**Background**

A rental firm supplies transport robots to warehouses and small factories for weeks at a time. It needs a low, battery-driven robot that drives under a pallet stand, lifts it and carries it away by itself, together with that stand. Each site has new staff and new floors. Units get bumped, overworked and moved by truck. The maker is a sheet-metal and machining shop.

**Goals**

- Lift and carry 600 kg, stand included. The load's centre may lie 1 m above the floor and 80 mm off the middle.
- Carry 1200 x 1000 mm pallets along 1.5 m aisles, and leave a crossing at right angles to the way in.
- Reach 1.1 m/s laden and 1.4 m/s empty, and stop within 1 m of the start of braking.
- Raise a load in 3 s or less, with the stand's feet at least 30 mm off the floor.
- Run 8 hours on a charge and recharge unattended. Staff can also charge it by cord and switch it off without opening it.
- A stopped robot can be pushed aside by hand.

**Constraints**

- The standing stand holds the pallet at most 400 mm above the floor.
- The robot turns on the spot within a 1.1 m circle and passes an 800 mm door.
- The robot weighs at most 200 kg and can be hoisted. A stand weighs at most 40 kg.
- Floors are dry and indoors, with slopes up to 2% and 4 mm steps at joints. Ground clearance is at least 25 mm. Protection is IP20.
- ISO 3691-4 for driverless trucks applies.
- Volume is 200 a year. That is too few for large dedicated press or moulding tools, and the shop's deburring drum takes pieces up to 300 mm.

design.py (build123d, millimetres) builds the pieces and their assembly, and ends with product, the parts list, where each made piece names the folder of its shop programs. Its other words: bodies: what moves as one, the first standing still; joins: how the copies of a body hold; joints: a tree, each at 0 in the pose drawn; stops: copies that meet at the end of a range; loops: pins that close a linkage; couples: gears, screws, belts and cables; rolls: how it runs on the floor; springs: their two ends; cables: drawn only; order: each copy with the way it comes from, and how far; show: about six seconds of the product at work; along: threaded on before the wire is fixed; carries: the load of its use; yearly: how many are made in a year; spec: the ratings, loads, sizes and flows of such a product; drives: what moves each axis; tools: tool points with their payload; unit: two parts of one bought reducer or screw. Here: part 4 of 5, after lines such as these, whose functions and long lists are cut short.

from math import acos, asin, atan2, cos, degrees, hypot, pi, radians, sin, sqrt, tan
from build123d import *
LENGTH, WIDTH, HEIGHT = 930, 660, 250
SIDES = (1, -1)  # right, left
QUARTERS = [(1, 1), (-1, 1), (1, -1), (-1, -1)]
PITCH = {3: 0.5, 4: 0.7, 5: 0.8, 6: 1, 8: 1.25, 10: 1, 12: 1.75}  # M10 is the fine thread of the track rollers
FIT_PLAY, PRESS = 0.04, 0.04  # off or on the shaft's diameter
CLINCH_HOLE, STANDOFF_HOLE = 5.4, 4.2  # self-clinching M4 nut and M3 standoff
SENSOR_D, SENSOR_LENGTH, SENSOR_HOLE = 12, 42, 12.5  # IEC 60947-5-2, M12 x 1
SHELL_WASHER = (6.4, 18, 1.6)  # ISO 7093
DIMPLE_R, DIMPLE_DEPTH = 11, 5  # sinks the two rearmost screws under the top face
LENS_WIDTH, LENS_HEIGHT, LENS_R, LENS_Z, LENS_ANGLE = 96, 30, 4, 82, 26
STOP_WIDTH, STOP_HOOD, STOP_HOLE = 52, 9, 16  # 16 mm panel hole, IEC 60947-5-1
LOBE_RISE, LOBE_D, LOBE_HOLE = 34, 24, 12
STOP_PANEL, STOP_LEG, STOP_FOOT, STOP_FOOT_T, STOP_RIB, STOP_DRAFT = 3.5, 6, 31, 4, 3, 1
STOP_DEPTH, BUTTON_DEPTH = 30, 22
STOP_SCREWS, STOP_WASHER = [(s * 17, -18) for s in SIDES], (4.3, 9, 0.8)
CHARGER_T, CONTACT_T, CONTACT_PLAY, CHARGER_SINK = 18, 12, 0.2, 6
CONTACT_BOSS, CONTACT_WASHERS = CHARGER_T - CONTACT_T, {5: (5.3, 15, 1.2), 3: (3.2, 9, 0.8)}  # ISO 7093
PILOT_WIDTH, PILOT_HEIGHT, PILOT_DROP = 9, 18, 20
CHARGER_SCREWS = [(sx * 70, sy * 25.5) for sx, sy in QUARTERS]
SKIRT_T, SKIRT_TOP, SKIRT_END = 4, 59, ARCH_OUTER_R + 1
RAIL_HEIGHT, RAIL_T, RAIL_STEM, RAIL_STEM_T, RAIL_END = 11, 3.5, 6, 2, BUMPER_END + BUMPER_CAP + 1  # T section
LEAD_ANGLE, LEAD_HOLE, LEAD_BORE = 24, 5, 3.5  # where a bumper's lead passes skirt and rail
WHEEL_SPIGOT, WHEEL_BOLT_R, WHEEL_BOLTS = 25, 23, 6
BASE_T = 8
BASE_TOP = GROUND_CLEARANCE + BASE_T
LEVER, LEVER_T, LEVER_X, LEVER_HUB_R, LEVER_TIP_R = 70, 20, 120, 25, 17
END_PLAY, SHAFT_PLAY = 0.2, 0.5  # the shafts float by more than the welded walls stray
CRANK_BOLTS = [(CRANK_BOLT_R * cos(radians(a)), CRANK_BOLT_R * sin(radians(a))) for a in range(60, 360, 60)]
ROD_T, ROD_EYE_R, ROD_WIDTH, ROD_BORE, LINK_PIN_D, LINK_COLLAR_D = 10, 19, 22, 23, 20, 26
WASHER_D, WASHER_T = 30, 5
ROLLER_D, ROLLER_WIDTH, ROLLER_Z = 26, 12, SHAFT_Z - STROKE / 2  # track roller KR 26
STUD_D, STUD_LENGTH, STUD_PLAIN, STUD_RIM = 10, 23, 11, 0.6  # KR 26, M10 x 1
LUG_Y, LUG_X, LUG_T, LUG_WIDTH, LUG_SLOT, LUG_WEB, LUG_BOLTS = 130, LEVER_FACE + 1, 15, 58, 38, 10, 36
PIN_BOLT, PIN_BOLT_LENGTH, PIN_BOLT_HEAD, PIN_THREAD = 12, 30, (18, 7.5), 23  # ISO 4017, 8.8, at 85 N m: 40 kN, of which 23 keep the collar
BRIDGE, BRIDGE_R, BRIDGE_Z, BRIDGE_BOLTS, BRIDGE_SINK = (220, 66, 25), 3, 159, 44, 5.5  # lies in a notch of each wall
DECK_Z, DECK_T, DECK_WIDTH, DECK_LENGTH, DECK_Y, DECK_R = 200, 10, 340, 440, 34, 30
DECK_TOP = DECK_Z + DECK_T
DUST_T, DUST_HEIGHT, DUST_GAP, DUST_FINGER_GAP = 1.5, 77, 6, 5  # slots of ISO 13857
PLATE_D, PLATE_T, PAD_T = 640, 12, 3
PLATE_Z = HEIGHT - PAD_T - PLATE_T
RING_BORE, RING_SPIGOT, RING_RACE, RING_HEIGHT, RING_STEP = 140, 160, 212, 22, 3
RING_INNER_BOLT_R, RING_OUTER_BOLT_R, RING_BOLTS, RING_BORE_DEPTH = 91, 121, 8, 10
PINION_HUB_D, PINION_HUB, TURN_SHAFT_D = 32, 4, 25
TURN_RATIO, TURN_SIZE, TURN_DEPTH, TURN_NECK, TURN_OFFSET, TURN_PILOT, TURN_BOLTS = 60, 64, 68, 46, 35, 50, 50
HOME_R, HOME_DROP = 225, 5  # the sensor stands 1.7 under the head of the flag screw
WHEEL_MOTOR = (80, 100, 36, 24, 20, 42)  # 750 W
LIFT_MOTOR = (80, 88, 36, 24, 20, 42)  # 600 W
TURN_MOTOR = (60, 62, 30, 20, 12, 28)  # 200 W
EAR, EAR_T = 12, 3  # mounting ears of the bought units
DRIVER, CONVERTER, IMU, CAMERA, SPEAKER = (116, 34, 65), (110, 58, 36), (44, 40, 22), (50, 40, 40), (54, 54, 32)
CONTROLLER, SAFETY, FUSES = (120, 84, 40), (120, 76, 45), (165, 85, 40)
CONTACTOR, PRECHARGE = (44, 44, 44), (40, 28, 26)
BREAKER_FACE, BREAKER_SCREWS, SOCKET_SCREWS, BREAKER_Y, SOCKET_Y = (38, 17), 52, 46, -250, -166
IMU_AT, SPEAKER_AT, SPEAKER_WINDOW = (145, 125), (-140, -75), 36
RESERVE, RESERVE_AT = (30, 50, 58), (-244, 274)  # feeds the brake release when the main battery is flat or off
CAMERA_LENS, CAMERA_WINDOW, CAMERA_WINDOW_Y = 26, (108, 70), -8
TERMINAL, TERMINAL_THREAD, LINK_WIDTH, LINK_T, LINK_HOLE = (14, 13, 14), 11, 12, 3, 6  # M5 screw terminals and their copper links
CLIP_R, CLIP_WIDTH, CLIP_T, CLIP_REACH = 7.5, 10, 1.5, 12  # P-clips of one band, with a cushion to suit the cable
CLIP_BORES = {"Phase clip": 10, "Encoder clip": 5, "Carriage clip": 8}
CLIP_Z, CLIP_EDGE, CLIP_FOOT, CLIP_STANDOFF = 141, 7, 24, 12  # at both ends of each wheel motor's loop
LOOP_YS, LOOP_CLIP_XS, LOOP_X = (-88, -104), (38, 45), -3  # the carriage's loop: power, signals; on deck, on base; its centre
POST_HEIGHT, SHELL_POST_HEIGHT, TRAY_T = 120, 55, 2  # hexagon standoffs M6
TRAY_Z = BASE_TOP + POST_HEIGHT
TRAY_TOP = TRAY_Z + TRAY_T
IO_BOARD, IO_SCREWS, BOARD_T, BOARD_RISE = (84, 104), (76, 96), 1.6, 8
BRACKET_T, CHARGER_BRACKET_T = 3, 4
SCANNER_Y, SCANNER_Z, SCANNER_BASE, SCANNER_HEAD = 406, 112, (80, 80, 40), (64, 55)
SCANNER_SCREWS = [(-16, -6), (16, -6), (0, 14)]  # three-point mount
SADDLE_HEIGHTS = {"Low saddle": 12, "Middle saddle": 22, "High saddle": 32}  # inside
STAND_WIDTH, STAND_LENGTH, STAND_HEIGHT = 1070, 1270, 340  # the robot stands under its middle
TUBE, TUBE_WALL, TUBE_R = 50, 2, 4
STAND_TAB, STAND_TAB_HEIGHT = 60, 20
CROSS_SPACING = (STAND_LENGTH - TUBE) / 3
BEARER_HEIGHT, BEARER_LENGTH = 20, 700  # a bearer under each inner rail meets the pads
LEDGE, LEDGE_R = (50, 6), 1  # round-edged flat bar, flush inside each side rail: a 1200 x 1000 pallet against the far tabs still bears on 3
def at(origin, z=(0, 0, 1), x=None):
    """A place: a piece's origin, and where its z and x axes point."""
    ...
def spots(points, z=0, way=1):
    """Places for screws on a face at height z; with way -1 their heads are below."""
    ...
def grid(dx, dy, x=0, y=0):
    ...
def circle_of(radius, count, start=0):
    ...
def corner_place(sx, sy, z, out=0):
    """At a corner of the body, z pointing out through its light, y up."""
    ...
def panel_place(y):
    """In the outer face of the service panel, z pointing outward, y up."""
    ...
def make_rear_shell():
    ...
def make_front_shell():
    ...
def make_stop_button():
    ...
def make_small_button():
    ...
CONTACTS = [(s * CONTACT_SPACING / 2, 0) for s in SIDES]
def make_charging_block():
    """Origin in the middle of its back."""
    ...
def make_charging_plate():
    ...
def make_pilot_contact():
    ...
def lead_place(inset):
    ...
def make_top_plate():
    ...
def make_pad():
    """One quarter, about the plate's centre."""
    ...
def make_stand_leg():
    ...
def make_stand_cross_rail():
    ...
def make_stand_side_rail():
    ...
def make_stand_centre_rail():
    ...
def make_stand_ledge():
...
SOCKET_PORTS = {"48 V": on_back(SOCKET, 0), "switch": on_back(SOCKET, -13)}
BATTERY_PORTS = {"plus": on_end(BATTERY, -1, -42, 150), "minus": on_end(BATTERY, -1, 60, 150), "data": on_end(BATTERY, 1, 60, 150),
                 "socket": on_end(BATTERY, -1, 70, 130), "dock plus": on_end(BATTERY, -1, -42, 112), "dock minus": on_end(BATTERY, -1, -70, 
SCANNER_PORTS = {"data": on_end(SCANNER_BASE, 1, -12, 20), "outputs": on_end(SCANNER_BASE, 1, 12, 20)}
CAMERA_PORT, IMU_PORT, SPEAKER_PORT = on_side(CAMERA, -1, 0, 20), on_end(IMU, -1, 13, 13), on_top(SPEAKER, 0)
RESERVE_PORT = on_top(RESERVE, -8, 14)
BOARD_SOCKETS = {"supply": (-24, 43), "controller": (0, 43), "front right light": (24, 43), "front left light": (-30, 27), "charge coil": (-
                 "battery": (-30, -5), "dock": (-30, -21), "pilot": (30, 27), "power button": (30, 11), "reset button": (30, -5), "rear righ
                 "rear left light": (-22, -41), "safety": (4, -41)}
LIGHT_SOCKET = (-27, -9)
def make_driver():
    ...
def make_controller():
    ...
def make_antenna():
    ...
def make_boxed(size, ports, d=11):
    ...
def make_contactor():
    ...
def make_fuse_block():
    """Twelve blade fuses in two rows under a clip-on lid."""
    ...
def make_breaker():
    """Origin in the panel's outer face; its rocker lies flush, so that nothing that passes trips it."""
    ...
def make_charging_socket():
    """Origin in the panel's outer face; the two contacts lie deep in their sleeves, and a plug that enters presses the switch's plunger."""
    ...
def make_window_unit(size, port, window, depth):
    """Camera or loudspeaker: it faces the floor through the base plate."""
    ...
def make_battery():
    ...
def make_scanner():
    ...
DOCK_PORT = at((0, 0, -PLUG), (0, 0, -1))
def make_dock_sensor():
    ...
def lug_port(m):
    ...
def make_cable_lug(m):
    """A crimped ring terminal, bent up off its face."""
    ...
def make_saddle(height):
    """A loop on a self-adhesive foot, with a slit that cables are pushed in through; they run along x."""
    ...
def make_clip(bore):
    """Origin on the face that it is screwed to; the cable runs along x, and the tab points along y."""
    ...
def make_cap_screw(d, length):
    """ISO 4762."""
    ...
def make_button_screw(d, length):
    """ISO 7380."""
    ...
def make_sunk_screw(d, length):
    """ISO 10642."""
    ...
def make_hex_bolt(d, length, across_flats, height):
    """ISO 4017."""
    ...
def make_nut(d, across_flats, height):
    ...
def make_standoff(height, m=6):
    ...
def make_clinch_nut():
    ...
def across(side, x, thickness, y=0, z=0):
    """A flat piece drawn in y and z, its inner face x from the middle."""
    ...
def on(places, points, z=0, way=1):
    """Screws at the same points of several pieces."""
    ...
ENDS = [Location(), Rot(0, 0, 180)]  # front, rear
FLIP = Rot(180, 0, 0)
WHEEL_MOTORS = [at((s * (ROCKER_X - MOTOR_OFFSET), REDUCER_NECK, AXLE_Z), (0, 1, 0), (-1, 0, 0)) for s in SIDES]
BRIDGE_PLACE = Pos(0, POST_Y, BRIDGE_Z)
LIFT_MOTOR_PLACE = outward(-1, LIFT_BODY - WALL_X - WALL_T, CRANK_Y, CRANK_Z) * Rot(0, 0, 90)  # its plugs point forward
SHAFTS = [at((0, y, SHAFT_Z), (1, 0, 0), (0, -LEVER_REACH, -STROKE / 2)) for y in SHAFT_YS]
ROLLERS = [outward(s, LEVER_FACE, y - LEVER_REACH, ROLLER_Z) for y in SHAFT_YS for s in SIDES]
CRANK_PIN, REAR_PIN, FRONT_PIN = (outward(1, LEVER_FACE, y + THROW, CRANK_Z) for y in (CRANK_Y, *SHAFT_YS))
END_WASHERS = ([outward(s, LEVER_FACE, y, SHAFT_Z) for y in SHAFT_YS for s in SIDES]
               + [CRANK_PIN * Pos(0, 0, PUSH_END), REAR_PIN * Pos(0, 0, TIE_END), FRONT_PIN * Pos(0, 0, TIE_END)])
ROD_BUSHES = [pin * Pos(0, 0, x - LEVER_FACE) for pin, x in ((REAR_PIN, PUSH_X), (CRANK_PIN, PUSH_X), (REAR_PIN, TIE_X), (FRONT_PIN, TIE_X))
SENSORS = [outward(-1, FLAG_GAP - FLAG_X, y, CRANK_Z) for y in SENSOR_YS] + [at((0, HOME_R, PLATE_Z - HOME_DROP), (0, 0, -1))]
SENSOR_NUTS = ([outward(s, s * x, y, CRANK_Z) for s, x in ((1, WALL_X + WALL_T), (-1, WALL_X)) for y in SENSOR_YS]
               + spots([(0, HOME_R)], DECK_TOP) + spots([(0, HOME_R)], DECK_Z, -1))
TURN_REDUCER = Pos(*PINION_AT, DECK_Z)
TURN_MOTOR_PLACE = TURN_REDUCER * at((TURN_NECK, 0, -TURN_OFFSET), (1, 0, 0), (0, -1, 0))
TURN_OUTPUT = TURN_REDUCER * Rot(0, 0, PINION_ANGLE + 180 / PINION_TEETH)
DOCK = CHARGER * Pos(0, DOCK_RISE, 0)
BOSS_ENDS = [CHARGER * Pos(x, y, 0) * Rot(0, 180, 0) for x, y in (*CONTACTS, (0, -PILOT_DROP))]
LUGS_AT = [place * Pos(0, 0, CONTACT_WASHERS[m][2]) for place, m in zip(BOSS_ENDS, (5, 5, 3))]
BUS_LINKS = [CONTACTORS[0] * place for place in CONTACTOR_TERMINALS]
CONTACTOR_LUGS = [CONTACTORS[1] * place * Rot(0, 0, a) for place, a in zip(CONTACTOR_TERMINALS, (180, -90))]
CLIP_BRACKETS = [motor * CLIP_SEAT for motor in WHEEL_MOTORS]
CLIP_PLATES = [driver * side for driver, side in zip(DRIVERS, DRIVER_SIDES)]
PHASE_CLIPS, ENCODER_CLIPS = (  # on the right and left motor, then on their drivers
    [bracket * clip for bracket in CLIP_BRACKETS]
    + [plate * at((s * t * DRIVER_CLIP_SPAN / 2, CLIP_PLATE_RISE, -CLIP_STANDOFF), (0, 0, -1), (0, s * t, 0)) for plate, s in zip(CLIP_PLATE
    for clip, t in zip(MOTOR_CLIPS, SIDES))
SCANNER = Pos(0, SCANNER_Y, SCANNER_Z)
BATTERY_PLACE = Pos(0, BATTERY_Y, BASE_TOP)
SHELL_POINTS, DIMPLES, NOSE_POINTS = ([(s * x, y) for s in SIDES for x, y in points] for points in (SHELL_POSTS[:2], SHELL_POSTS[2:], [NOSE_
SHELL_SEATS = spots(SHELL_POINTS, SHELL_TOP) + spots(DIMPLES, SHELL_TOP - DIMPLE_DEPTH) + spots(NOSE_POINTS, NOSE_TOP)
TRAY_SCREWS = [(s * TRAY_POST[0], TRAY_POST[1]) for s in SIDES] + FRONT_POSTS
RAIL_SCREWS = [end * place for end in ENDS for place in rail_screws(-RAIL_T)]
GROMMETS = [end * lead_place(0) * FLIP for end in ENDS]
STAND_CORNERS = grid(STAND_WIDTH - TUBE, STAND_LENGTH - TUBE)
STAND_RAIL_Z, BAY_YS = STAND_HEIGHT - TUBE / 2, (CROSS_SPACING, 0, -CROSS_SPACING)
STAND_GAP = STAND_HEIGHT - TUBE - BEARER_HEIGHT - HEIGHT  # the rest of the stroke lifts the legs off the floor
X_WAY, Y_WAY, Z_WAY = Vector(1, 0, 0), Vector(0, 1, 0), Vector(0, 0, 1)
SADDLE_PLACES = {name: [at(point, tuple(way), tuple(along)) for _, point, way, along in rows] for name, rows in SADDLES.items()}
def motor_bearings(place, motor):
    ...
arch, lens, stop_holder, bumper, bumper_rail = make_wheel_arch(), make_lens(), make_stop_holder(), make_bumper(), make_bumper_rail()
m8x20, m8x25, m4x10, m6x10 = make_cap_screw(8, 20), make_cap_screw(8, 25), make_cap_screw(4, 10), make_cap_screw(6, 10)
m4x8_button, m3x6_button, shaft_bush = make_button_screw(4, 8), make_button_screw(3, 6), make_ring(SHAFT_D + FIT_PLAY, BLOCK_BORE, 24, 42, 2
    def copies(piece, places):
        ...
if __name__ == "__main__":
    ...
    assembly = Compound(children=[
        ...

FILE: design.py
        SHAFTS[0] * Pos(0, 0, LEVER_X) * make_bell_crank(),  # Bell crank-1
        SHAFTS[1] * Pos(0, 0, LEVER_X) * make_front_bell_crank(),  # Front bell crank-1
        *copies(make_lever(), on(SHAFTS, [(0, 0)], -LEVER_X, -1)),  # Lever
        REAR_PIN * make_rear_pin(),  # Rear pin-1
        FRONT_PIN * make_front_pin(),  # Front pin-1
        FRONT_PIN * Pos(0, 0, -LEVER_T) * FLIP * make_hex_bolt(PIN_BOLT, PIN_BOLT_LENGTH, *PIN_BOLT_HEAD),  # Pin bolt-1
        ROD_BUSHES[0] * make_push_rod(),  # Push rod-1
        ROD_BUSHES[2] * make_tie_rod(),  # Tie rod-1
        *copies(make_ring(LINK_PIN_D + FIT_PLAY, ROD_BORE, ROD_T), ROD_BUSHES),  # Rod bush
        REAR_PIN * Pos(0, 0, PUSH_END) * make_rod_spacer(),  # Rod spacer-1
        *copies(make_end_washer(), END_WASHERS),  # End washer
        *copies(make_sunk_screw(6, 16), on(END_WASHERS, [(0, 0)], WASHER_T)),  # End screw
        *copies(make_roller_stud(), ROLLERS),  # Roller stud
        *copies(make_ring(14.05, ROLLER_D, ROLLER_WIDTH), on(ROLLERS, [(0, 0)], STUD_RIM)),  # Roller
        BRIDGE_PLACE * make_guide_bridge(),  # Guide bridge-1
        *copies(shaft_bush, on([BRIDGE_PLACE], BRIDGE_BORES, BRIDGE[2], -1)),  # Shaft bush
        *copies(make_cap_screw(5, 30), on([BRIDGE_PLACE], BRIDGE_SCREWS, BRIDGE[2] - BRIDGE_SINK)),  # Bridge screw
        *copies(make_sensor(), SENSORS),  # Sensor
        *copies(make_nut(SENSOR_D, 17, 4), SENSOR_NUTS),  # Sensor nut

        Pos(0, 0, DECK_Z) * make_deck(),  # Deck-1
        *copies(make_lug(), [across(sx, LUG_X, LUG_T, sy * LUG_Y, ROLLER_Z) for sx, sy in QUARTERS]),  # Lug
        *copies(m8x20, spots(LUG_SCREWS, DECK_TOP)),  # Lug screw
        *copies(make_guide_post(), spots(POSTS, DECK_Z)),  # Guide post
        *copies(make_sunk_screw(8, 20), spots(POST_SCREWS, DECK_TOP)),  # Post screw
        *copies(make_dust_cover(), DUST_PLACES),  # Dust cover
        *copies(m4x8_button, [place * screw * Pos(0, 0, DUST_T) for place in DUST_PLACES for screw in DUST_SCREWS]),  # Cover screw
        TURN_REDUCER * make_turn_reducer(),  # Turn reducer-1
        TURN_OUTPUT * make_turn_output(),  # Turn output-1
        *copies(make_ring(TURN_SHAFT_D, 42, 9), [TURN_REDUCER * Pos(0, 0, z) for z in (3 - TURN_DEPTH, -2)]),  # Turn output bearing
        TURN_MOTOR_PLACE * make_motor_stator(TURN_MOTOR),  # Turn motor-1
        TURN_MOTOR_PLACE * make_motor_rotor(TURN_MOTOR, TURN_NECK - 14),  # Turn rotor-1
        *copies(make_ring(TURN_MOTOR[4], TURN_MOTOR[5], 8), motor_bearings(TURN_MOTOR_PLACE, TURN_MOTOR)),  # Turn motor bearing
        TURN_MOTOR_PLACE * make_motor_brake(TURN_MOTOR),  # Turn brake-1
        TURN_MOTOR_PLACE * make_motor_encoder(TURN_MOTOR),  # Turn encoder-1
        *copies(make_sunk_screw(5, 20), spots(TURN_SCREWS, DECK_TOP)),  # Turn reducer screw
        *copies(make_pinion_key(), [TURN_OUTPUT * end for end in ENDS]),  # Pinion key
        TURN_OUTPUT * Pos(0, 0, PINION_Z) * make_pinion(),  # Pinion-1
        TURN_OUTPUT * Pos(0, 0, PINION_SHAFT_END + END_PLAY) * make_ring(6.6, 22, 2),  # Pinion washer-1
        TURN_OUTPUT * Pos(0, 0, PINION_SHAFT_END + END_PLAY + 2) * make_button_screw(6, 16),  # Pinion screw-1
        Pos(0, 0, DECK_TOP) * make_slewing_ring(),  # Slewing ring-1
        Pos(0, 0, DECK_TOP) * make_ring_gear(),  # Ring gear-1
        *copies(m8x20, spots(RING_SCREWS, DECK_TOP + RING_HEIGHT - RING_BORE_DEPTH)),  # Ring screw
        Pos(0, 0, PLATE_Z) * make_top_plate(),  # Top plate-1
        *copies(make_pad(), [Pos(0, 0, HEIGHT - PAD_T) * Rot(0, 0, a) for a in range(0, 360, 90)]),  # Pad
        *copies(make_sunk_screw(8, 25), spots(PLATE_SCREWS, PLATE_Z + PLATE_T)),  # Plate screw
        at((0, HOME_R, PLATE_Z), (0, 0, -1)) * make_button_screw(6, 10),  # Home flag-1

        *copies(make_driver(), DRIVERS),  # Driver
        IMU_PLACE * make_boxed(IMU, [IMU_PORT]),  # Inertial unit-1
        SPEAKER_PLACE * make_window_unit(SPEAKER, SPEAKER_PORT, SPEAKER_WINDOW, 6),  # Loudspeaker-1
        RESERVE_PLACE * make_boxed(RESERVE, [RESERVE_PORT]),  # Reserve pack-1
        Pos(0, 0, BASE_TOP) * make_camera_bracket(),  # Camera bracket-1
        *copies(m4x8_button, spots(CAMERA_FEET, BASE_TOP + BRACKET_T)),  # Camera bracket screw
        CAMERA_PLACE * make_window_unit(CAMERA, CAMERA_PORT, CAMERA_LENS, 2),  # Camera-1
        *copies(m4x10, FLOOR_EARS + CAMERA_EARS),  # Unit screw
        BATTERY_PLACE * make_battery(),  # Battery-1
        *copies(m6x10, spots(BATTERY_FEET, BASE_TOP + EAR_T)),  # Battery screw
        *copies(make_standoff(POST_HEIGHT), spots(LONG_POSTS, BASE_TOP)),  # Long standoff
        *copies(make_standoff(SHELL_POST_HEIGHT), spots(SHELL_POINTS, TRAY_TOP)),  # Short standoff
        *copies(make_standoff(SHELL_POST_HEIGHT - DIMPLE_DEPTH), spots(DIMPLES, TRAY_TOP)),  # Rear standoff
        Pos(0, 0, TRAY_Z) * make_signal_tray(),  # Signal tray-1
        Pos(0, 0, TRAY_Z) * make_power_tray(),  # Power tray-1
        Pos(0, 0, TRAY_Z) * make_front_tray(),  # Front tray-1
        *copies(make_button_screw(6, 10), spots(TRAY_SCREWS, TRAY_TOP)),  # Tray screw
        *copies(make_clinch_nut(), spots(on_plan(SIGNAL_EARS + POWER_EARS + FRONT_EARS), TRAY_Z, -1)),  # Clinch nut
        *copies(make_ring(3, STANDOFF_HOLE, BOARD_RISE), spots(BOARD_POSTS, TRAY_Z)),  # Board standoff
        CONTROLLER_PLACE * make_controller(),  # Controller-1
        *copies(make_antenna(), [CONTROLLER_PLACE * place for place in ANTENNAS]),  # Antenna
        CONVERTER_PLACE * make_boxed(CONVERTER, CONVERTER_PORTS.values()),  # Converter-1
        FUSES_PLACE * make_fuse_block(),  # Fuse block-1
        *copies(make_contactor(), CONTACTORS),  # Contactor
        *copies(make_bus_link(), BUS_LINKS),  # Bus link
        *copies(make_button_screw(5, 10), on(BUS_LINKS, [(0, 0), (LINK_PITCH, 0)], LINK_T) + on(CONTACTOR_LUGS, [(0, 0)], 1)),  # Terminal screw
        SAFETY_PLACE * make_boxed(SAFETY, SAFETY_PORTS.values(), 9),  # Safety controller-1
        PRECHARGE_PLACE * make_boxed(PRECHARGE, PRECHARGE_PORTS.values(), 9),  # Precharge relay-1
        *copies(make_cap_screw(4, 8), SIGNAL_EARS + POWER_EARS + FRONT_EARS),  # Tray unit screw
        panel_place(BREAKER_Y) * make_breaker(),  # Main switch-1
        panel_place(SOCKET_Y) * make_charging_socket(),  # Charging socket-1
        *copies(m3x6_button, PANEL_SCREWS),  # Panel screw
        BOARD_PLACE * make_io_board(),  # IO board-1
        *copies(m3x6_button, on([BOARD_PLACE], grid(*IO_SCREWS), BOARD_T)),  # Board screw
        Pos(0, SCANNER_Y, BASE_TOP) * make_scanner_bracket(),  # Scanner bracket-1
        SCANNER * make_scanner(),  # Scanner-1
        *copies(m4x10, on([SCANNER], SCANNER_SCREWS, -BRACKET_T, -1)),  # Scanner screw
        *copies(m6x10, spots(SCANNER_FEET_AT, BASE_TOP + BRACKET_T) + CHARGER_FEET),  # Bracket screw
        *copies(make_saddle(SADDLE_HEIGHTS["Low saddle"]), SADDLE_PLACES["Low saddle"]),  # Low saddle
        *copies(make_saddle(SADDLE_HEIGHTS["Middle saddle"]), SADDLE_PLACES["Middle saddle"]),  # Middle saddle
        *copies(make_saddle(SADDLE_HEIGHTS["High saddle"]), SADDLE_PLACES["High saddle"]),  # High saddle
        *copies(make_clip_bracket(), CLIP_BRACKETS),  # Clip bracket
        *copies(make_clip_plate(), CLIP_PLATES),  # Clip plate
        *copies(m4x8_button, on(CLIP_BRACKETS, CLIP_FOOT_HOLES, BRACKET_T) + on(CLIP_PLATES, CLIP_PLATE_HOLES, BRACKET_T)),  # Clip bracket screw
        *copies(make_standoff(CLIP_STANDOFF, 4), on(CLIP_PLATES, CLIP_PLATE_THREADS, 0, -1)),  # Clip standoff

        *copies(make_clip(CLIP_BORES["Phase clip"]), PHASE_CLIPS),  # Phase clip
        *copies(make_clip(CLIP_BORES["Encoder clip"]), ENCODER_CLIPS),  # Encoder clip
        *copies(make_clip(CLIP_BORES["Carriage clip"]), DECK_CLIPS + BASE_CLIPS),  # Carriage clip
        *copies(m4x8_button, clip_screws(PHASE_CLIPS + ENCODER_CLIPS + DECK_CLIPS + BASE_CLIPS)),  # Clip screw

        CHARGER * make_charger_bracket(),  # Charger bracket-1
        CHARGER * make_charging_block(),  # Charging block-1
        *copies(make_cap_screw(4, 16), on([CHARGER], CHARGER_SCREWS, CHARGER_T - CHARGER_SINK)),  # Charger screw
        *copies(make_charging_plate(), on([CHARGER], CONTACTS, CHARGER_T - CONTACT_T)),  # Charging plate
        CHARGER * Pos(0, -PILOT_DROP, CHARGER_T - CONTACT_T) * make_pilot_contact(),  # Pilot contact-1
        *copies(make_ring(*CONTACT_WASHERS[5]), BOSS_ENDS[:2]),  # Contact washer
        BOSS_ENDS[2] * make_ring(*CONTACT_WASHERS[3]),  # Pilot washer-1
        *copies(make_cable_lug(5), LUGS_AT[:2] + CONTACTOR_LUGS),  # Cable lug
        LUGS_AT[2] * make_cable_lug(3),  # Pilot lug-1
        *copies(make_button_screw(5, 10), on(LUGS_AT[:2], [(0, 0)], 1)),  # Contact screw
        LUGS_AT[2] * Pos(0, 0, 1) * m3x6_button,  # Pilot screw-1
        DOCK * make_dock_sensor(),  # Dock sensor-1
        *copies(make_button_screw(3, 8), on([DOCK], DOCK_SCREWS_AT, -CHARGER_BRACKET_T, -1)),  # Dock screw
        *copies(stop_holder, STOPS),  # Stop holder
        *copies(make_ring(*STOP_WASHER), STOP_FEET),  # Holder washer
        *copies(make_cap_screw(4, 12), on(STOP_FEET, [(0, 0)], STOP_WASHER[2])),  # Holder screw
        *copies(make_ring(STOP_HOLE + 0.3, 40, 1.5), STOPS),  # Stop ring
        *copies(make_stop_button(), STOPS),  # Stop button
        *copies(make_nut(STOP_HOLE, 20, 4), on(STOPS, [(0, 0)], -STOP_PANEL, -1)),  # Stop nut
        *copies(make_small_button(), on(STOPS, [(0, LOBE_RISE)])),  # Small button
        *copies(make_nut(LOBE_HOLE, 15, 3), on(STOPS, [(0, LOBE_RISE)], -STOP_PANEL, -1)),  # Button nut
        *copies(make_light_bracket(), LIGHTS),  # Light bracket
        *copies(m4x8_button, LIGHT_FEET),  # Light bracket screw
        *copies(make_light_board(), LIGHTS),  # Light board
        *copies(make_button_screw(3, 5), on(LIGHTS, LIGHT_SCREWS_AT, BOARD_T)),  # Light screw
        *copies(bumper_rail, ENDS),  # Bumper rail
        *copies(make_sunk_screw(3, 8), RAIL_SCREWS),  # Rail screw
        *copies(make_ring(LEAD_BORE, LEAD_HOLE, SKIRT_T + 1), GROMMETS),  # Grommet
        *copies(bumper, ENDS),  # Bumper
        Location() * make_front_shell(),  # Front shell-1
        Location() * make_rear_shell(),  # Rear shell-1
        *copies(lens, [corner_place(sx, sy, LENS_Z) * Rot(0, 0, 0 if sx == sy else 180) for sx, sy in QUARTERS]),  # Lens
        *copies(make_ring(*SHELL_WASHER), SHELL_SEATS),  # Shell washer
        *copies(make_button_screw(6, 12), on(SHELL_SEATS, [(0, 0)], SHELL_WASHER[2])),  # Shell screw

        *copies(make_stand_leg(), spots(STAND_CORNERS, STAND_HEIGHT / 2)),  # Stand leg
        *copies(make_stand_cross_rail(), [at((0, s * y / 2, STAND_RAIL_Z), (1, 0, 0)) for y in (STAND_LENGTH - TUBE, CROSS_SPACING) for s in SIDES]),  # Stand cross rail
        *copies(make_stand_side_rail(), [at((x, 0, STAND_RAIL_Z), (0, 1, 0)) for x, _ in STAND_CORNERS[:2]]),  # Stand side rail
        *copies(make_stand_centre_rail(), [at((0, y, STAND_RAIL_Z), (0, 1, 0)) for y in BAY_YS]),  # Stand centre rail
        *copies(make_stand_ledge(), [at((s * ((STAND_WIDTH - LEDGE[0]) / 2 - TUBE), y, STAND_HEIGHT - LEDGE[1] / 2), (0, 1, 0)) for y in BAY_YS for s in SIDES]),  # Stand ledge
        *copies(make_stand_bearer(), [at((0, s * CROSS_SPACING / 2, HEIGHT + STAND_GAP + BEARER_HEIGHT / 2), (1, 0, 0)) for s in SIDES]),  # Stand bearer
        *copies(make_stand_corner(), [at((sx * STAND_WIDTH / 2, sy * STAND_LENGTH / 2, STAND_HEIGHT + STAND_TAB_HEIGHT / 2), (0, 0, sx * sy), (-sx, 0, 0)) for sx, sy in QUARTERS]),  # Stand corner
    ])


# ================================================================ harness
# Rails
#   48 V battery   pack, 80 A main switch, the fuse block's live bus; 45 A rated, 16 mm2 both ways
#   48 V drives    live bus, drive contactor, switched bus, by two copper links of 36 mm2; 30 A and 2 x 4 mm2 to each wheel driver and the lift
#                  driver, 10 A and 2 x 1.5 mm2 to the turntable's. The precharge relay, on 3 A, fills the drivers' capacitors through 47 ohm
#                  for 1 s before the contactor closes
#   48 V charge    15 A into the pack's two charge inputs, each fused 25 A: from the charging plates by the charge contactor, 6 mm2, dead until the
#                  pilot and the docking sensor both answer; and from the charging socket, 2 x 4 mm2, which also wakes a flat pack. Both lie on
#                  the pack's side of the main switch, so that no charger keeps the bus alive when that is off
#   48 V controls  live bus, 7.5 A, converter; 4 A, 2 x 1.5 mm2
#   24 V           converter, which limits at 8.3 A, to the IO board. The controller's way bears that; each thin branch (safety controller, lights,
#                  charge contactor, docking sensor, reset button) has a fuse of its own. The controller's guarded outputs feed scanner, camera,
#                  inertial unit and, along the bus, the drivers' logic and brakes
#   5 V            regulator on the IO board, 0.1 A
# Each motor has a driver of its own and an encoder cable. Phases and brake: three fine-stranded 4 mm2 cores and a 2 x 0.5 lead for a wheel, one cable
# for the lift (4 x 2.5 + 2 x 0.5) and for the turntable (4 x 0.75 + 2 x 0.5). The lift's two sensors go to its driver, which runs on to the dead
# centre; the home sensor goes to the turntable's. There is no fan.
# What moves is drag-chain cable. It flexes only between two screwed clips, in a loop that keeps a radius of 7.5 diameters over the whole travel.
# Safety
#   Four stop buttons, two bumpers and the scanner go to the safety controller, each on two channels or as a monitored 8.2 kilohm loop. Its cables
#   to the drivers take the SS1 request and two STO channels out, and bring wheel speeds and the lift's state back. By these it picks the scanner's
#   field: long at speed, wide with the stand up, narrow at creep speed between the stand's legs. None of this passes IO board or controller.
#   scanner        the motors brake at 1.5 m/s2, or at 0.7 with the stand up; STO and holding brakes follow at standstill; the robot goes on by
#                  itself 2 s after the field clears
#   stop, bumper   the same ramp, cut off after 1.2 s, or 1.8 s with the stand up; the contactor opens too, and a reset button rearms it only if its
#                  mirror contact has dropped
#   stand up       forward only, 1.1 m/s at most, reached at 0.7 m/s2: the front casters stay down with the load's centre 1.1 m high and 100 mm off
#                  the middle. Curves under 14 m radius at 0.3 m/s, none under 1 m but turns on the spot. The field reaches 1.3 m ahead of the stand
#   stand down     the scanner sees nothing behind, so the robot reverses at 0.3 m/s at most and stops from that at 0.7 m/s2, in 65 mm
#   charging cord  its plug opens both channels of the socket's switch, live or not: STO, brakes on, contactor open, until it is out and reset
#   The small buttons are power (rear right, on the pack's on/off input), reset (both left) and brake release (front right). While that is held
#   and STO is active it feeds the wheels' brakes, so that the robot can be pushed. Its current comes from the reserve pack, on the line that joins
#   button, both wheel drivers and pack, so that it works with the main battery flat or off. The pack charges from the left driver's 24 V.
# Cables lie in the saddles and behind the trays' lips, and are laced into looms where they run side by side; the ties and the plugs' shells are
# not drawn
BEND = 3.2  # radius of a cable's bends, times its diameter
CORE, ARCHED_Z = 4.2, 159  # a wheel motor's single cores, and the centre of their loop
LOOP_TOP, LOOP_FOOT = DECK_Z - CLIP_R, BASE_TOP + CLIP_R
POWER_Y, ENCODER_Y, HOME_Y = LOOP_YS[0], LOOP_YS[1] - 1.8, LOOP_YS[1] + 2.5  # the two signal cables share their clips
RED, SHEATH, SERVO, SIGNAL = "#b3261e rubber", "black rubber", "#e07b1a rubber", "#6f7378 rubber"


def ports(place, table):
    return {name: place * port for name, port in table.items()}


def polyline(start, corners, end):
    points = [start.position, *(Vector(c) for c in corners), end.position]
    return points, [(b - a).normalized() for a, b in zip(points, points[1:])]


def way_round(d, start, corners, end):
    """Points and directions from start to end, with an arc at each corner."""
    points, ways = polyline(start, corners, end)
    angles = [0, *(radians(a.get_angle(b)) for a, b in zip(ways, ways[1:])), 0]
    needs = [BEND * d * tan(angle / 2) for angle in angles]
    rooms = [min(1, ((b - a).length - 1) / (p + q + 1e-9)) for a, b, p, q in zip(points, points[1:], needs, needs[1:])]
    through = [(points[0], ways[0])]
    for k in range(1, len(points) - 1):
        before, after, reach = ways[k - 1], ways[k], needs[k] * min(rooms[k - 1:k + 1])
        middle = points[k] + (after - before).normalized() * reach * tan(angles[k] / 4)
        through += [(points[k] - before * reach, before), (middle, (before + after).normalized()), (points[k] + after * reach, after)]
    return [*through, (points[-1], ways[-1])]


def riding_on(body, through):
    return [[body, [round(v, 2) for v in point], [round(v, 3) for v in way]] for point, way in through]


def cable(d, finish, start, corners, end):
    """From plug to plug on the frame."""
    return {"d": d, "finish": finish, "through": riding_on("frame", way_round(d, start, corners, end))}


def looped(d, finish, body, start, riding, fixed, end):
    """From a plug on that body to one on the frame: a half circle joins the last riding point to the first fixed one."""
    out, back = way_round(d, start, riding[:-1], Pos(riding[-1])), way_round(d, Pos(fixed[0]), fixed[1:], end)
    (a, way), (b, _) = out[-1], back[0]
    crown = ((a + b) / 2 + way * (b - a).length / 2, (b - a).normalized())
    return {"d": d, "finish": finish, "through": riding_on(body, out) + riding_on("frame", [crown, *back])}


def arched(d, finish, body, start, clip, end, shift=(0, 0)):
    """Up from a wheel's motor, over, and down through the clip on its driver; a core of a bundle is shifted outward and sideways."""
    clip = clip * Pos(0, 0, CLIP_R)
    sideways = Z_WAY.cross(clip.position - start.position).normalized()
    start, clip, end = (Pos(sideways.cross(Z_WAY) * s * shift[0] + sideways * shift[1]) * place for place, s in ((start, -1), (clip, 1), (end, 1)))
    over = lambda place, z: (place.position.X, place.position.Y, z)
    return looped(d, finish, body, start, [over(start, ARCHED_Z)], [over(clip, ARCHED_Z), over(clip, CLIP_Z - 8), over(end, end.position.Z + 5)], end)


def motor_leads(body, start, clip, end):
    """Three phases and the brake's lead."""
    return [arched(CORE, finish, body, start, clip, end, shift) for finish, shift in zip((SERVO, SERVO, SERVO, SHEATH), grid(CORE, CORE))]


def from_carriage(d, finish, start, riding, y, fixed, end):
    """Round the riding corners, through a clip under the deck, down the loop at that y, through a clip on the base and round the fixed corners."""
    return looped(d, finish, "lift", start, [*riding, (LOOP_X, y, LOOP_TOP)], [(LOOP_X, y, LOOP_FOOT), *fixed], end)


def pair(d, start, corners, end):
    """A red and a black core, side by side."""
    points, ways = polyline(start, corners, end)
    shift, shifts = Plane(start).x_dir * (d / 2 + 0.1), []
    for before, after in zip([ways[0], *ways], [*ways, ways[-1]]):
        mitre = (before + after).normalized()
        shifts.append(shift - before * shift.dot(mitre) / before.dot(mitre))
        shift -= mitre * 2 * shift.dot(mitre)
    cores = [[point + offset * s for point, offset in zip(points, shifts)] for s in SIDES]
    return [cable(d, finish, Pos(core[0]), core[1:-1], Pos(core[-1])) for finish, core in zip((RED, SHEATH), cores)]


battery, fuses = ports(BATTERY_PLACE, BATTERY_PORTS), ports(FUSES_PLACE, FUSE_PORTS)
breaker, charging_socket = ports(panel_place(BREAKER_Y), BREAKER_PORTS), ports(panel_place(SOCKET_Y), SOCKET_PORTS)
drive_coil, charge_coil = (place * COIL_PORT for place in CONTACTORS)
charge_in, charge_out = (place * lug_port(5) for place in CONTACTOR_LUGS)
right_driver, left_driver, turn_driver, lift_driver = (ports(place, DRIVER_PORTS) for place in DRIVERS)
converter, controller = ports(CONVERTER_PLACE, CONVERTER_PORTS), ports(CONTROLLER_PLACE, CONTROLLER_PORTS)
safety, scanner, precharge = ports(SAFETY_PLACE, SAFETY_PORTS), ports(SCANNER, SCANNER_PORTS), ports(PRECHARGE_PLACE, PRECHARGE_PORTS)
board = {name: BOARD_PLACE * Pos(x, y, BOARD_T) for name, (x, y) in BOARD_SOCKETS.items()}
right_motor, left_motor, lift_motor, turn_motor = ([place * port for port in motor_ports(motor)] for place, motor in (
    (WHEEL_MOTORS[0], WHEEL_MOTOR), (WHEEL_MOTORS[1], WHEEL_MOTOR), (LIFT_MOTOR_PLACE, LIFT_MOTOR), (TURN_MOTOR_PLACE, TURN_MOTOR)))
sensors = [place * Pos(0, 0, SENSOR_LENGTH) for place in SENSORS]
lights = [place * Pos(*LIGHT_SOCKET) * FLIP for place in LIGHTS]
stops = [place * Pos(0, 0, -STOP_DEPTH) * FLIP for place in STOPS]
buttons = [place * Pos(0, LOBE_RISE, -BUTTON_DEPTH) * FLIP for place in STOPS]
edges = [end * lead_place(-RAIL_T - 2) * FLIP for end in ENDS]
lugs = [place * lug_port(m) for place, m in zip(LUGS_AT, (5, 5, 3))]

CABLES = [
    # battery, main switch, fuses and contactors
    cable(8, RED, battery["plus"], [(-171, -344.5, 188), (-171, -274.5, 188)], breaker["line"]),
    cable(8, RED, breaker["load"], [(-217, -225.5, 188), (-217, -175, 188), (-217, -135, 174)], fuses["battery"]),
    cable(8, SHEATH, battery["minus"], [(-200, -242.5, 188), (-200, -175, 188), (-200, -135, 174)], fuses["0 V"]),
    cable(5, RED, lugs[1], [(-35, -426, 144), (-54, -408, 144), (-165, -408, 144), (-186, -392, 144), (-186, -392, 182), (-209, -369, 182)], charge_in),
    cable(5, RED, charge_out, [(-171, -304.5, 182), (-171, -304.5, 148), (-165, -344.5, 150)], battery["dock plus"]),
    cable(5, SHEATH, lugs[0], [(35, -426, 150), (15, -408, 150), (-165, -408, 150), (-165, -372.5, 150)], battery["dock minus"]),
    *pair(4.2, charging_socket["48 V"], [(-232, -166, 188), (-232, -232.5, 177), (-174, -232.5, 177), (-158, -232.5, 168)], battery["socket"]),
    *pair(3, fuses["converter"], [(-200, -76, 192), (-189, -87, 192), (-189, -207, 192), (-144, -207, 147), (-144, -192, 132), (171, -192, 132),
          (171, -192, 186), (171, -278, 186)], converter["48 V"]),
    cable(5, SHEATH, fuses["precharge"], [(-217, 228, 192), (-198, 246, 192), (-198, 282, 192), (-180, 282, 210), (-150, 283, 211)], precharge["48 V"]),
    # drivers
    *pair(4.2, fuses["right"], [(-200, 236, 192), (-222, 237, 171), (-222, 261, 147), (-222, 261, 114), (246, 261, 114), (310.5, 261, 118),
          (310.5, 176, 132), (294, 160, 132)], right_driver["supply"]),
    *pair(4.2, fuses["left"], [(-263, 122, 192), (-294, 160, 139)], left_driver["supply"]),
    *pair(4.2, fuses["lift"], [(-200, 120, 174), (-189, 132, 174), (-189, 234, 174), (-213, 258, 174), (-213, 258, 129), (-69, 258, 129), (-69, 177, 129),
          (-69, 162, 144), (-27, 118, 144)], lift_driver["supply"]),
    *pair(3, fuses["turn"], [(-217, 118, 174), (-207, 129, 174), (-192, 129, 189), (-192, 297, 189), (-192, 297, 150), (15, 297, 150), (30, 297, 135),
          (30, 159, 135), (9, 138, 135), (27, 118, 135)], turn_driver["supply"]),
    cable(6, SIGNAL, controller["bus"], [(262, 157, 173), (261, 174, 156), (261, 192, 156), (286, 217, 156)], right_driver["bus in"]),
    cable(6, SIGNAL, right_driver["bus out"], [(302, 217, 132), (267, 252, 132), (84, 252, 132), (84, 159, 132), (63, 159, 153), (33, 159, 153),
          (18, 159, 138), (19, 175, 122)], turn_driver["bus in"]),
    cable(6, SIGNAL, turn_driver["bus out"], [(35, 175, 131), (-35, 175, 133)], lift_driver["bus in"]),
    cable(6, SIGNAL, lift_driver["bus out"], [(-19, 175, 121), (-18, 192, 138), (-18, 249, 138), (-270, 249, 138), (-302, 217, 138)],
          left_driver["bus in"]),
    # motors, brakes, encoders and their sensors; loops take up the travel of rockers and carriage
    *motor_leads("right rocker", right_motor[0], PHASE_CLIPS[2], right_driver["motor"]),
    arched(5, SIGNAL, "right rocker", right_motor[1], ENCODER_CLIPS[2], right_driver["encoder"]),
    *motor_leads("left rocker", left_motor[0], PHASE_CLIPS[3], left_driver["motor"]),
    arched(5, SIGNAL, "left rocker", left_motor[1], ENCODER_CLIPS[3], left_driver["encoder"]),
    cable(11, SERVO, lift_motor[0], [(-116, 99, 105), (-117, 135, 69), (-84, 168, 69), (-84, 195, 96), (-84, 195, 150), (-27, 137, 150)],
          lift_driver["motor"]),
    cable(5, SIGNAL, lift_motor[1], [(-146, 138, 105), (-123, 138, 84), (-84, 138, 84), (-84, 138, 111), (-84, 156, 129), (-27, 155, 129)],
          lift_driver["encoder"]),
    from_carriage(8, SERVO, turn_motor[0], [(53, -144, 99), (69, POWER_Y, 99), (69, POWER_Y, LOOP_TOP)], POWER_Y,
                  [(76, POWER_Y, LOOP_FOOT), (75, 183, 45), (75, 183, 138), (27, 137, 138)], turn_driver["motor"]),
    from_carriage(5, SIGNAL, turn_motor[1], [(78, -144, 108), (72, ENCODER_Y, 108), (72, ENCODER_Y, LOOP_TOP)], ENCODER_Y,
                  [(89, ENCODER_Y, LOOP_FOOT), (89, 138, 45), (87, 138, 129), (69, 156, 129), (27, 155, 129)], turn_driver["encoder"]),
    cable(3.5, SHEATH, sensors[0], [(0, 229, 105), (-18, 228, 123), (-35, 211, 124)], lift_driver["input 1"]),
    cable(3.5, SHEATH, sensors[1], [(45, 165, 105), (45, 183, 123), (9, 183, 123), (-19, 211, 124)], lift_driver["input 2"]),
    from_carriage(3.5, SHEATH, sensors[2], [(0, 225, 169), (25, 225, 169), (25, 225, LOOP_TOP), (25, 79, LOOP_TOP), (76, 79, LOOP_TOP), (76, HOME_Y, LOOP_TOP)],
                  HOME_Y, [(82, HOME_Y, LOOP_FOOT), (82, 70, 45), (82, 92, 65), (60, 114, 65), (60, 211, 65), (60, 211, 125), (35, 211, 125)],
                  turn_driver["input 2"]),
    # controls
    *pair(3, converter["24 V"], [(176, -248, 186), (177, -228, 204), (177, -210, 186), (195, -210, 186), (207, -198, 186), (207, -186, 198),
          (208, -122, 198)], board["supply"]),
    cable(6, SIGNAL, board["controller"], [(232, -122, 207), (252, -102, 207), (285, -102, 207), (285, -102, 165), (243, -102, 165), (244, -79, 188)],
          controller["board"]),
    cable(4, SIGNAL, board["safety"], [(236, -206, 204), (186, -207, 204), (186, 276, 204), (165, 276, 183), (87, 276, 183), (76, 277, 194)],
          safety["board"]),
    cable(3.5, SIGNAL, battery["data"], [(158, -242, 188), (168, -243, 198), (186, -243, 198), (186, -186, 198), (202, -170, 198)], board["battery"]),
    cable(5, SIGNAL, scanner["data"], [(66, 394, 132), (66, 375, 150), (66, 315, 150), (153, 315, 150), (165, 303, 150), (192, 303, 150), (192, 279, 174),
          (192, 138, 174), (244, 138, 173)], controller["scanner"]),
    cable(4, SIGNAL, IMU_PLACE * IMU_PORT, [(132, 81, 51), (150, 81, 69), (150, 93, 81), (150, 93, 135), (189, 93, 135), (189, 111, 153), (189, 150, 153),
          (228, 150, 153), (228, 129, 174), (216, 117, 173)], controller["inertial"]),
    cable(4, SIGNAL, CAMERA_PLACE * CAMERA_PORT, [(0, -95, 88), (0, -180, 118), (84, -180, 117), (96, -180, 129), (156, -180, 129), (156, -228, 177), (186, -228, 177),
          (186, -93, 177), (198, -81, 177), (198, -70, 188)], controller["camera"]),
    cable(3, SHEATH, SPEAKER_PLACE * SPEAKER_PORT, [(-140, -75, 90), (-123, -75, 90), (-78, -75, 45), (-78, -174, 45), (87, -174, 45), (87, -174, 126),
          (165, -174, 126), (165, -204, 156), (165, -204, 168), (186, -204, 189), (186, -75, 189), (216, -75, 188)], controller["speaker"]),
    cable(3, SHEATH, board["charge coil"], [(202, -154, 210), (201, -213, 210), (165, -213, 210), (165, -213, 144), (165, -198, 129), (-195, -198, 129),
          (-195, -198, 153), (-195, -360, 153), (-249, -360, 153), (-248, -360, 194)], charge_coil),
    cable(3, SHEATH, DOCK * DOCK_PORT, [(0, -414, 147), (18, -414, 165), (153, -414, 165), (201, -366, 165), (201, -354, 165), (189, -342, 165),
          (189, -249, 165), (189, -216, 198), (201, -204, 198), (202, -186, 198)], board["dock"]),
    cable(2, SHEATH, lugs[2], [(0, -428, 93), (0, -408, 93), (0, -408, 48), (159, -408, 48), (201, -366, 48), (201, -366, 147), (201, -330, 147),
          (279, -330, 147), (279, -330, 165), (279, -138, 165), (279, -138, 186), (262, -138, 186)], board["pilot"]),
    cable(3, SHEATH, buttons[0], [(213, -362, 116), (213, -363, 153), (237, -363, 153), (237, -153, 153), (303, -153, 153), (303, -153, 189),
          (262, -154, 190)], board["power button"]),
    cable(3, SHEATH, buttons[1], [(-207, -351, 116), (-207, -351, 135), (-189, -351, 153), (-189, -192, 153), (-189, -192, 126), (177, -192, 126),
          (177, -171, 147), (252, -171, 147), (260, -171, 153), (303, -171, 153), (303, -171, 189), (262, -170, 190)], board["reset button"]),
    cable(3.5, SHEATH, buttons[2], [(216, 366, 116), (216, 270, 117), (258, 270, 117), (270, 270, 129), (286, 253, 129)], right_driver["input 1"]),
    cable(3.5, SHEATH, right_driver["input 2"], [(302, 253, 153), (177, 252, 153), (138, 291, 153), (-264, 291, 153), (-264, 291, 123), (-302, 253, 124)],
          left_driver["input 1"]),
    cable(3.5, SHEATH, left_driver["input 2"], [(-286, 253, 124), (-258, 266, 124)], RESERVE_PLACE * RESERVE_PORT),
    # safety circuit
    cable(5, SIGNAL, scanner["outputs"], [(158, 418, 132), (189, 387, 132), (189, 306, 132), (189, 306, 171), (105, 306, 171), (78, 333, 172)],
          safety["scanner"]),
    cable(4, SHEATH, stops[0], [(210, -357, 82), (210, -345, 93), (210, -345, 153), (210, 147, 153), (210, 147, 174), (189, 147, 195), (189, 270, 195),
          (96, 270, 195), (75, 292, 194)], safety["rear right stop"]),
    cable(4, SHEATH, stops[1], [(-204, -345, 82), (-204, -345, 153), (-222, -327, 153), (-222, 66, 153), (-198, 90, 153), (-198, 270, 153),
          (-156, 270, 195), (-81, 270, 195), (-82, 292, 172)], safety["rear left stop"]),
    cable(4, SHEATH, stops[2], [(201, 341, 82), (201, 300, 123), (201, 300, 165), (129, 300, 165), (111, 318, 165), (82, 318, 194)],
          safety["front right stop"]),
    cable(4, SHEATH, stops[3], [(-202, 342, 82), (-201, 342, 147), (-201, 306, 147), (-177, 306, 171), (-87, 306, 171), (-75, 318, 172)],
          safety["front left stop"]),
    cable(3, SHEATH, buttons[3], [(-205, 348, 116), (-174, 348, 147), (-99, 348, 147), (-99, 348, 165), (-99, 318, 194)], safety["reset"]),
    cable(3, SHEATH, edges[0], [(-176, 396, 40.5), (-176, 396, 150), (-177, 333, 150), (-153, 333, 150), (-131, 333, 172)], safety["front edge"]),
    cable(3, SHEATH, edges[1], [(176, -396, 40.5), (176, -396, 153), (216, -357, 153), (216, 144, 153), (216, 144, 189), (186, 174, 189), (186, 270, 189),
          (105, 270, 189), (105, 294, 189), (81, 294, 189), (81, 277, 172)], safety["rear edge"]),
    cable(4, SHEATH, safety["contactor"], [(-186, 292, 194), (-186, -78, 195), (-186, -99, 174), (-186, -129, 174), (-206, -130, 194)],
          drive_coil),
    cable(3, SHEATH, charging_socket["switch"], [(-236, -153, 188), (-215, -153, 200), (-185, -153, 200), (-185, 269, 200), (-112, 269, 203),
          (-112, 333, 194)], safety["socket"]),
    cable(3, SHEATH, safety["precharge"], [(-77, 277, 194), (-87, 276, 204), (-111, 300, 204), (-130, 283, 205)], precharge["coil"]),
    cable(5, SIGNAL, safety["right driver"], [(77, 292, 172), (96, 273, 171), (192, 273, 171), (192, 273, 132), (285, 273, 132), (286, 235, 132)],
          right_driver["safety in"]),
    cable(5, SIGNAL, safety["left driver"], [(-76, 277, 172), (-102, 276, 198), (-156, 276, 198), (-225, 276, 129), (-303, 276, 129), (-302, 235, 129)],
          left_driver["safety in"]),
    cable(5, SIGNAL, safety["turn driver"], [(78, 318, 172), (111, 285, 171), (186, 285, 171), (186, 285, 135), (156, 285, 135), (141, 285, 150),
          (18, 285, 150), (18, 264, 129), (19, 193, 129)], turn_driver["safety in"]),
    cable(5, SIGNAL, turn_driver["safety out"], [(35, 193, 129), (-35, 193, 129)], lift_driver["safety in"]),
    # lights
    cable(3, SHEATH, lights[0], [(211, 243, 73), (210, 243, 168), (192, 225, 168), (192, 141, 168), (192, 105, 204), (192, -123, 204), (256, -122, 204)],
          board["front right light"]),
    cable(3, SHEATH, lights[1], [(-210, 303, 73), (-210, 303, 150), (159, 303, 150), (186, 276, 150), (186, 258, 168), (186, 132, 168), (201, 117, 168),
          (201, 117, 204), (201, -117, 204), (202, -138, 184)], board["front left light"]),
    cable(3, SHEATH, lights[2], [(263, -328, 73), (246, -345, 72), (246, -345, 153), (246, -186, 153), (303, -186, 153), (303, -186, 189),
          (262, -186, 190)], board["rear right light"]),
    cable(3, SHEATH, lights[3], [(-284, -278, 73), (-285, -279, 45), (-308, -256, 45), (-308, -144, 45), (-115, -144, 45), (-115, -144, 126),
          (-115, -186, 126), (-93, -186, 126), (-81, -186, 114), (81, -186, 114), (105, -186, 138), (141, -186, 138), (162, -207, 138), (162, -207, 192), (210, -206, 192)],
          board["rear left light"]),
]


# ================================================================ the product
def n(piece, *numbers):
    return [f"{piece}-{k}" for k in numbers or (1,)]


def run(piece, first, last):
    return n(piece, *range(first, last + 1))


def firsts(*pieces):
    return [f"{piece}-1" for piece in pieces]


def made(material, finish):
    return {"material": material, "finish": finish}


def bought(name, finish, grams=None, threads=(), **more):
    return {"bought": name, "finish": finish, **({"grams": grams} if grams else {}), **({"threads": list(threads)} if threads else {}), **more}


def threads(places, m, depth, male=False, pitch=None):
    """Threads that run down from each place."""
    return [{"male": male, "d": m, "pitch": pitch or PITCH[m], "from": list(p.position), "to": list((p * Pos(0, 0, -depth)).position)} for p in places]


def joined(kind, firsts_, seconds):
    return [[a, b, kind] for a, b in zip(firsts_ * len(seconds), seconds)]


def put(names, way=(0, 0, 1), travel=250):
    return {"put": names, "from": [round(v, 6) for v in way], "travel": travel}


def each(names, places, travel, way=1):
    """One step a copy, each coming along the z axis of its place."""
    return [put([name], Plane(place).z_dir * way, travel) for name, place in zip(names, places)]


def aside(name, steps, way=(0, 0, 1), travel=250):
    """Built on the bench, then put in as one."""
    return [{"group": name, "steps": steps}, put(["@" + name], way, travel)]


def hinge(name, parent, point, axis, span=None, **more):
    return {"name": name, "type": "hinge", "on": parent, "moves": name, "at": list(point), "axis": list(axis), **({"range": list(span)} if span else {}), **more}


X, Y, Z, DOWN = (1, 0, 0), (0, 1, 0), (0, 0, 1), (0, 0, -1)
OUT, IN = [(s, 0, 0) for s in SIDES], [(-s, 0, 0) for s in SIDES]
HANDS = ("right", "left")
CASTER_NAMES = ("rear right", "rear left", "front right", "front left")
TWIN_NAMES = [f"{name} caster {k}" for name in CASTER_NAMES for k in (1, 2)]
CASTER_CARRIERS = ("right rocker", "left rocker", "caster beam", "caster beam")
ORIGIN = [Location()]

S235, C45, ALLOY, AL5052 = "mild steel S235", "steel C45", "alloy steel 42CrMo4", "aluminium 5052-H32"
BLACK, BLACKENED, STAND_GREY = "#232427 paint", "blackened steel", "#d3d4cf paint"
MADE = {
    **{name: made(S235, BLACK) for name in ("Base plate", "Lift wall", "Bulkhead", "Cheek", "Beam cheek", "Cheek web", "Rib", "Spine", "Skirt", "Rocker plate",
                                            "Beam web", "Pivot boss", "Caster plate", "Caster gusset", "Deck", "Spring post", "Spring seat")},
    **{name: made(C45, BLACKENED) for name in ("Bearing block", "Lever", "Bell crank", "Front bell crank", "Push rod", "Tie rod")},
    **{name: made(ALLOY, BLACKENED) for name in ("Crank", "Cross shaft", "Lug", "Pinion")},
    **{name: made(C45, "steel") for name in ("Pivot pin", "Guide post", "Rear pin", "Front pin")},
    **{name: made("free-cutting steel 11SMnPb30", "zinc steel") for name in ("End washer", "Rod spacer", "Spring cap")},
    **{name: made(AL5052, "aluminium") for name in ("Signal tray", "Power tray", "Front tray")},
    **{name: made("steel DC01", "zinc steel") for name in ("Light bracket", "Scanner bracket", "Camera bracket", "Clip bracket", "Clip plate")},
    **{name: made("steel DC01", BLACK) for name in ("Dust cover", "Arch plate")},
    **{name: made(S235, STAND_GREY) for name in ("Stand leg", "Stand cross rail", "Stand side rail", "Stand centre rail", "Stand ledge",
                                                 "Stand bearer", "Stand corner")},
    **{name: made("ABS", "#eceeec paint") for name in ("Front shell", "Rear shell")},
    **{name: made("ABS", "#2b2c30 plastic") for name in ("Wheel arch", "Stop holder")},
    **{name: made("copper", "copper") for name in ("Charging plate", "Pilot contact")},
    **{name: made("FR4", "green plastic") for name in ("IO board", "Light board")},
    "Charger bracket": made(S235, "zinc steel"),
    "Rocker spring": made("spring steel", BLACKENED),
    "Bus link": made("copper", "tin"),
    "Guide bridge": made("aluminium 6061-T6", "aluminium"),
    "Bumper rail": made("aluminium 6061-T4", "aluminium"),
    "Wheel hub": made("aluminium 6061-T6", "#333335 paint"),
    "Tyre": made("TPU", "#b4531f rubber"),  # polyurethane, 92 Shore A
    "Wheel disc": made(AL5052, "#333335 paint"),
    "Top plate": made("aluminium 6061-T6", "#77797c paint"),
    "Pad": made("rubber NBR", "black rubber"),
    "Lens": made("PC", "#b4e0ff plastic"),
    "Charging block": made("acetal (POM)", "#14784f plastic"),
    "Cheek doubler": made(S235, BLACK),
}

STANDARD = {  # every screw in metal is set with medium threadlocker, which is not listed as a join
    "ISO4762 M8x20": ("Caster screw", "Wheel screw", "Crank screw", "Block screw", "Lug screw", "Ring screw"),
    "ISO4762 M8x25": ("Reducer screw",), "ISO4762 M6x16": ("Lift reducer screw",), "ISO4762 M6x10": ("Battery screw", "Bracket screw"),
    "ISO4762 M5x30": ("Bridge screw",), "ISO4762 M5x16": ("Pivot screw",),
    "ISO4762 M4x12": ("Holder screw",), "ISO4762 M4x10": ("Unit screw", "Scanner screw"), "ISO4762 M4x8": ("Tray unit screw",),
    "ISO7380 M6x16": ("Pinion screw",), "ISO7380 M6x10": ("Tray screw", "Home flag"), "ISO7380 M5x10": ("Contact screw", "Terminal screw"),
    "ISO7380 M4x8": ("Cover screw", "Light bracket screw", "Arch foot screw", "Camera bracket screw", "Clip bracket screw", "Clip screw"),
    "ISO7380 M3x8": ("Dock screw",), "ISO7380 M3x6": ("Board screw", "Pilot screw", "Panel screw"), "ISO7380 M3x5": ("Light screw",),
    "ISO2338 8x20": ("Dowel",), "ISO7089 M4": ("Holder washer",), "ISO4017 M12x30": ("Pin bolt",), "ISO10642 M8x50": ("Spring screw",),
    "ISO10642 M8x25": ("Plate screw",), "ISO10642 M8x20": ("Post screw",), "ISO10642 M6x16": ("End screw",), "ISO10642 M5x20": ("Turn reducer screw",),
    "ISO10642 M3x10": ("Disc screw",), "ISO10642 M3x8": ("Rail screw",),
    "TAPPING 3.5x19": ("Arch screw",), "CLINCH M4": ("Clinch nut",), "STANDOFF M3x8": ("Board standoff",),
}
WHEEL_UNIT = "servo gearmotor 48 V 750 W 3000 rpm with brake, encoder and right-angle planetary reducer 16:1"
LIFT_UNIT = "servo gearmotor 48 V 600 W 3000 rpm with brake, encoder and planetary reducer 200:1, its flange output in tapered roller bearings"
TURN_UNIT = "servo gearmotor 48 V 200 W 3000 rpm with brake, encoder and right-angle planetary reducer 60:1"
CASTER_UNIT, ROLLER_UNIT = "twin-wheel swivel castor 65 x 2 x 20, polyurethane, 300 kg", "stud track roller KR 26"
RING_UNIT = "sealed slewing ring 140 x 280 x 25, outer teeth m2.5 z110"
MOTOR_GREY, UNIT_BLACK = "#3a3d42 paint", "black plastic"
BOUGHT = {
    "Wheel reducer": bought(WHEEL_UNIT, "aluminium", 2500, threads(spots(REDUCER_BOLTS), 8, 15)),
    "Wheel output": bought(WHEEL_UNIT, "steel", 1450, threads(spots(circle_of(WHEEL_BOLT_R, WHEEL_BOLTS), WHEEL_FLANGE), 8, 11.5)),
    "Wheel output bearing": bought(WHEEL_UNIT, "steel", 190), "Wheel seal": bought(WHEEL_UNIT, "black rubber", 25, material="rubber NBR"),
    "Wheel motor": bought(WHEEL_UNIT, MOTOR_GREY, 1750), "Wheel rotor": bought(WHEEL_UNIT, "steel", 1100),
    "Wheel motor bearing": bought(WHEEL_UNIT, "steel", 69), "Wheel brake": bought(WHEEL_UNIT, MOTOR_GREY, 700, threads(BRAKE_THREADS, 4, 7)),
    "Wheel encoder": bought(WHEEL_UNIT, UNIT_BLACK, 120),
    "Lift reducer": bought(LIFT_UNIT, "steel", 3600), "Lift output": bought(LIFT_UNIT, "steel", 2400, threads(spots(CRANK_BOLTS, LIFT_FACE), 8, 15.5)),
    "Lift output bearing": bought(LIFT_UNIT, "steel", 290), "Lift seal": bought(LIFT_UNIT, "black rubber", 25, material="rubber NBR"),
    "Lift motor": bought(LIFT_UNIT, MOTOR_GREY, 1500), "Lift rotor": bought(LIFT_UNIT, "steel", 950),
    "Lift motor bearing": bought(LIFT_UNIT, "steel", 69), "Lift brake": bought(LIFT_UNIT, MOTOR_GREY, 700),
    "Lift encoder": bought(LIFT_UNIT, UNIT_BLACK, 120),
    "Turn reducer": bought(TURN_UNIT, "aluminium", 1100, threads(spots(grid(TURN_BOLTS, TURN_BOLTS)), 5, 12)),
    "Turn output": bought(TURN_UNIT, "steel", 360, threads(spots([(0, 0)], PINION_SHAFT_END), 6, 16)),
    "Turn output bearing": bought(TURN_UNIT, "steel", 42), "Turn motor": bought(TURN_UNIT, MOTOR_GREY, 650),
    "Turn rotor": bought(TURN_UNIT, "steel", 300), "Turn motor bearing": bought(TURN_UNIT, "steel", 22),
    "Turn brake": bought(TURN_UNIT, MOTOR_GREY, 350), "Turn encoder": bought(TURN_UNIT, UNIT_BLACK, 70),
    "Caster top": bought(CASTER_UNIT, "zinc steel", 700),
    "Caster fork": bought(CASTER_UNIT, "zinc steel", 650), "Caster wheel": bought(CASTER_UNIT, "black rubber", 190),
    "Slewing ring": bought(RING_UNIT, "steel", 3400),
    "Ring gear": bought(RING_UNIT, "steel", 3900, threads(spots(PLATE_SCREWS, RING_HEIGHT + RING_STEP), 8, 16)),
    "Roller stud": bought(ROLLER_UNIT, "steel", 30, threads([Pos(0, 0, -STUD_PLAIN)], STUD_D, STUD_LENGTH - STUD_PLAIN, True)),
    "Roller": bought(ROLLER_UNIT, "steel", 35),
    "Pivot bush": bought("lined flange bush 20 x 23 x 21.5", "bronze", 20), "Shaft bush": bought("lined flange bush 30 x 34 x 26", "bronze", 47),
    "Rod bush": bought("lined bush 20 x 23 x 10", "bronze", 8),
    "Shaft key": bought("parallel key DIN 6885 8 x 7 x 18", "steel", 7), "Pinion key": bought("parallel key DIN 6885 B 6 x 6 x 18", "steel", 5),
    "Pinion washer": bought("washer DIN 440 6.6 x 22 x 2", "zinc steel", 5),
    "Buffer": bought("polyurethane buffer 25 x 10, 90 Shore A, with M6 x 8 stud", "black rubber", 12, threads(ORIGIN, 6, BASE_T, True)),
    **{f"{name} standoff": bought(f"hexagon standoff M6 x {height}", "zinc steel", grams, threads(ORIGIN, 6, BASE_T, True) + threads([Pos(0, 0, height)], 6, 10))
       for name, height, grams in (("Long", POST_HEIGHT, 80), ("Short", SHELL_POST_HEIGHT, 36), ("Rear", SHELL_POST_HEIGHT - DIMPLE_DEPTH, 33))},
    "Clip standoff": bought(f"hexagon standoff M4 x {CLIP_STANDOFF}", "zinc steel", 4, threads(ORIGIN, 4, BASE_T, True) + threads([Pos(0, 0, CLIP_STANDOFF)], 4, 10)),
    **{name: bought(f"cushioned steel P-clip for {bore} mm, M4", "black rubber", 5) for name, bore in CLIP_BORES.items()},
    "Sensor": bought("inductive sensor M12 x 1, 24 V, 4 mm", "chrome", 25, threads([FLIP], SENSOR_D, 36, True, 1)),
    "Sensor nut": bought("lock nut M12 x 1", "chrome", 4, threads([FLIP], SENSOR_D, 4, pitch=1)),
    "Battery": bought("lithium battery pack 48 V 30 Ah with BMS protection, thermistor, shunt, contactor, on/off input and two charge inputs fused 25 A",
                      "#2d4a7a paint", 17000),
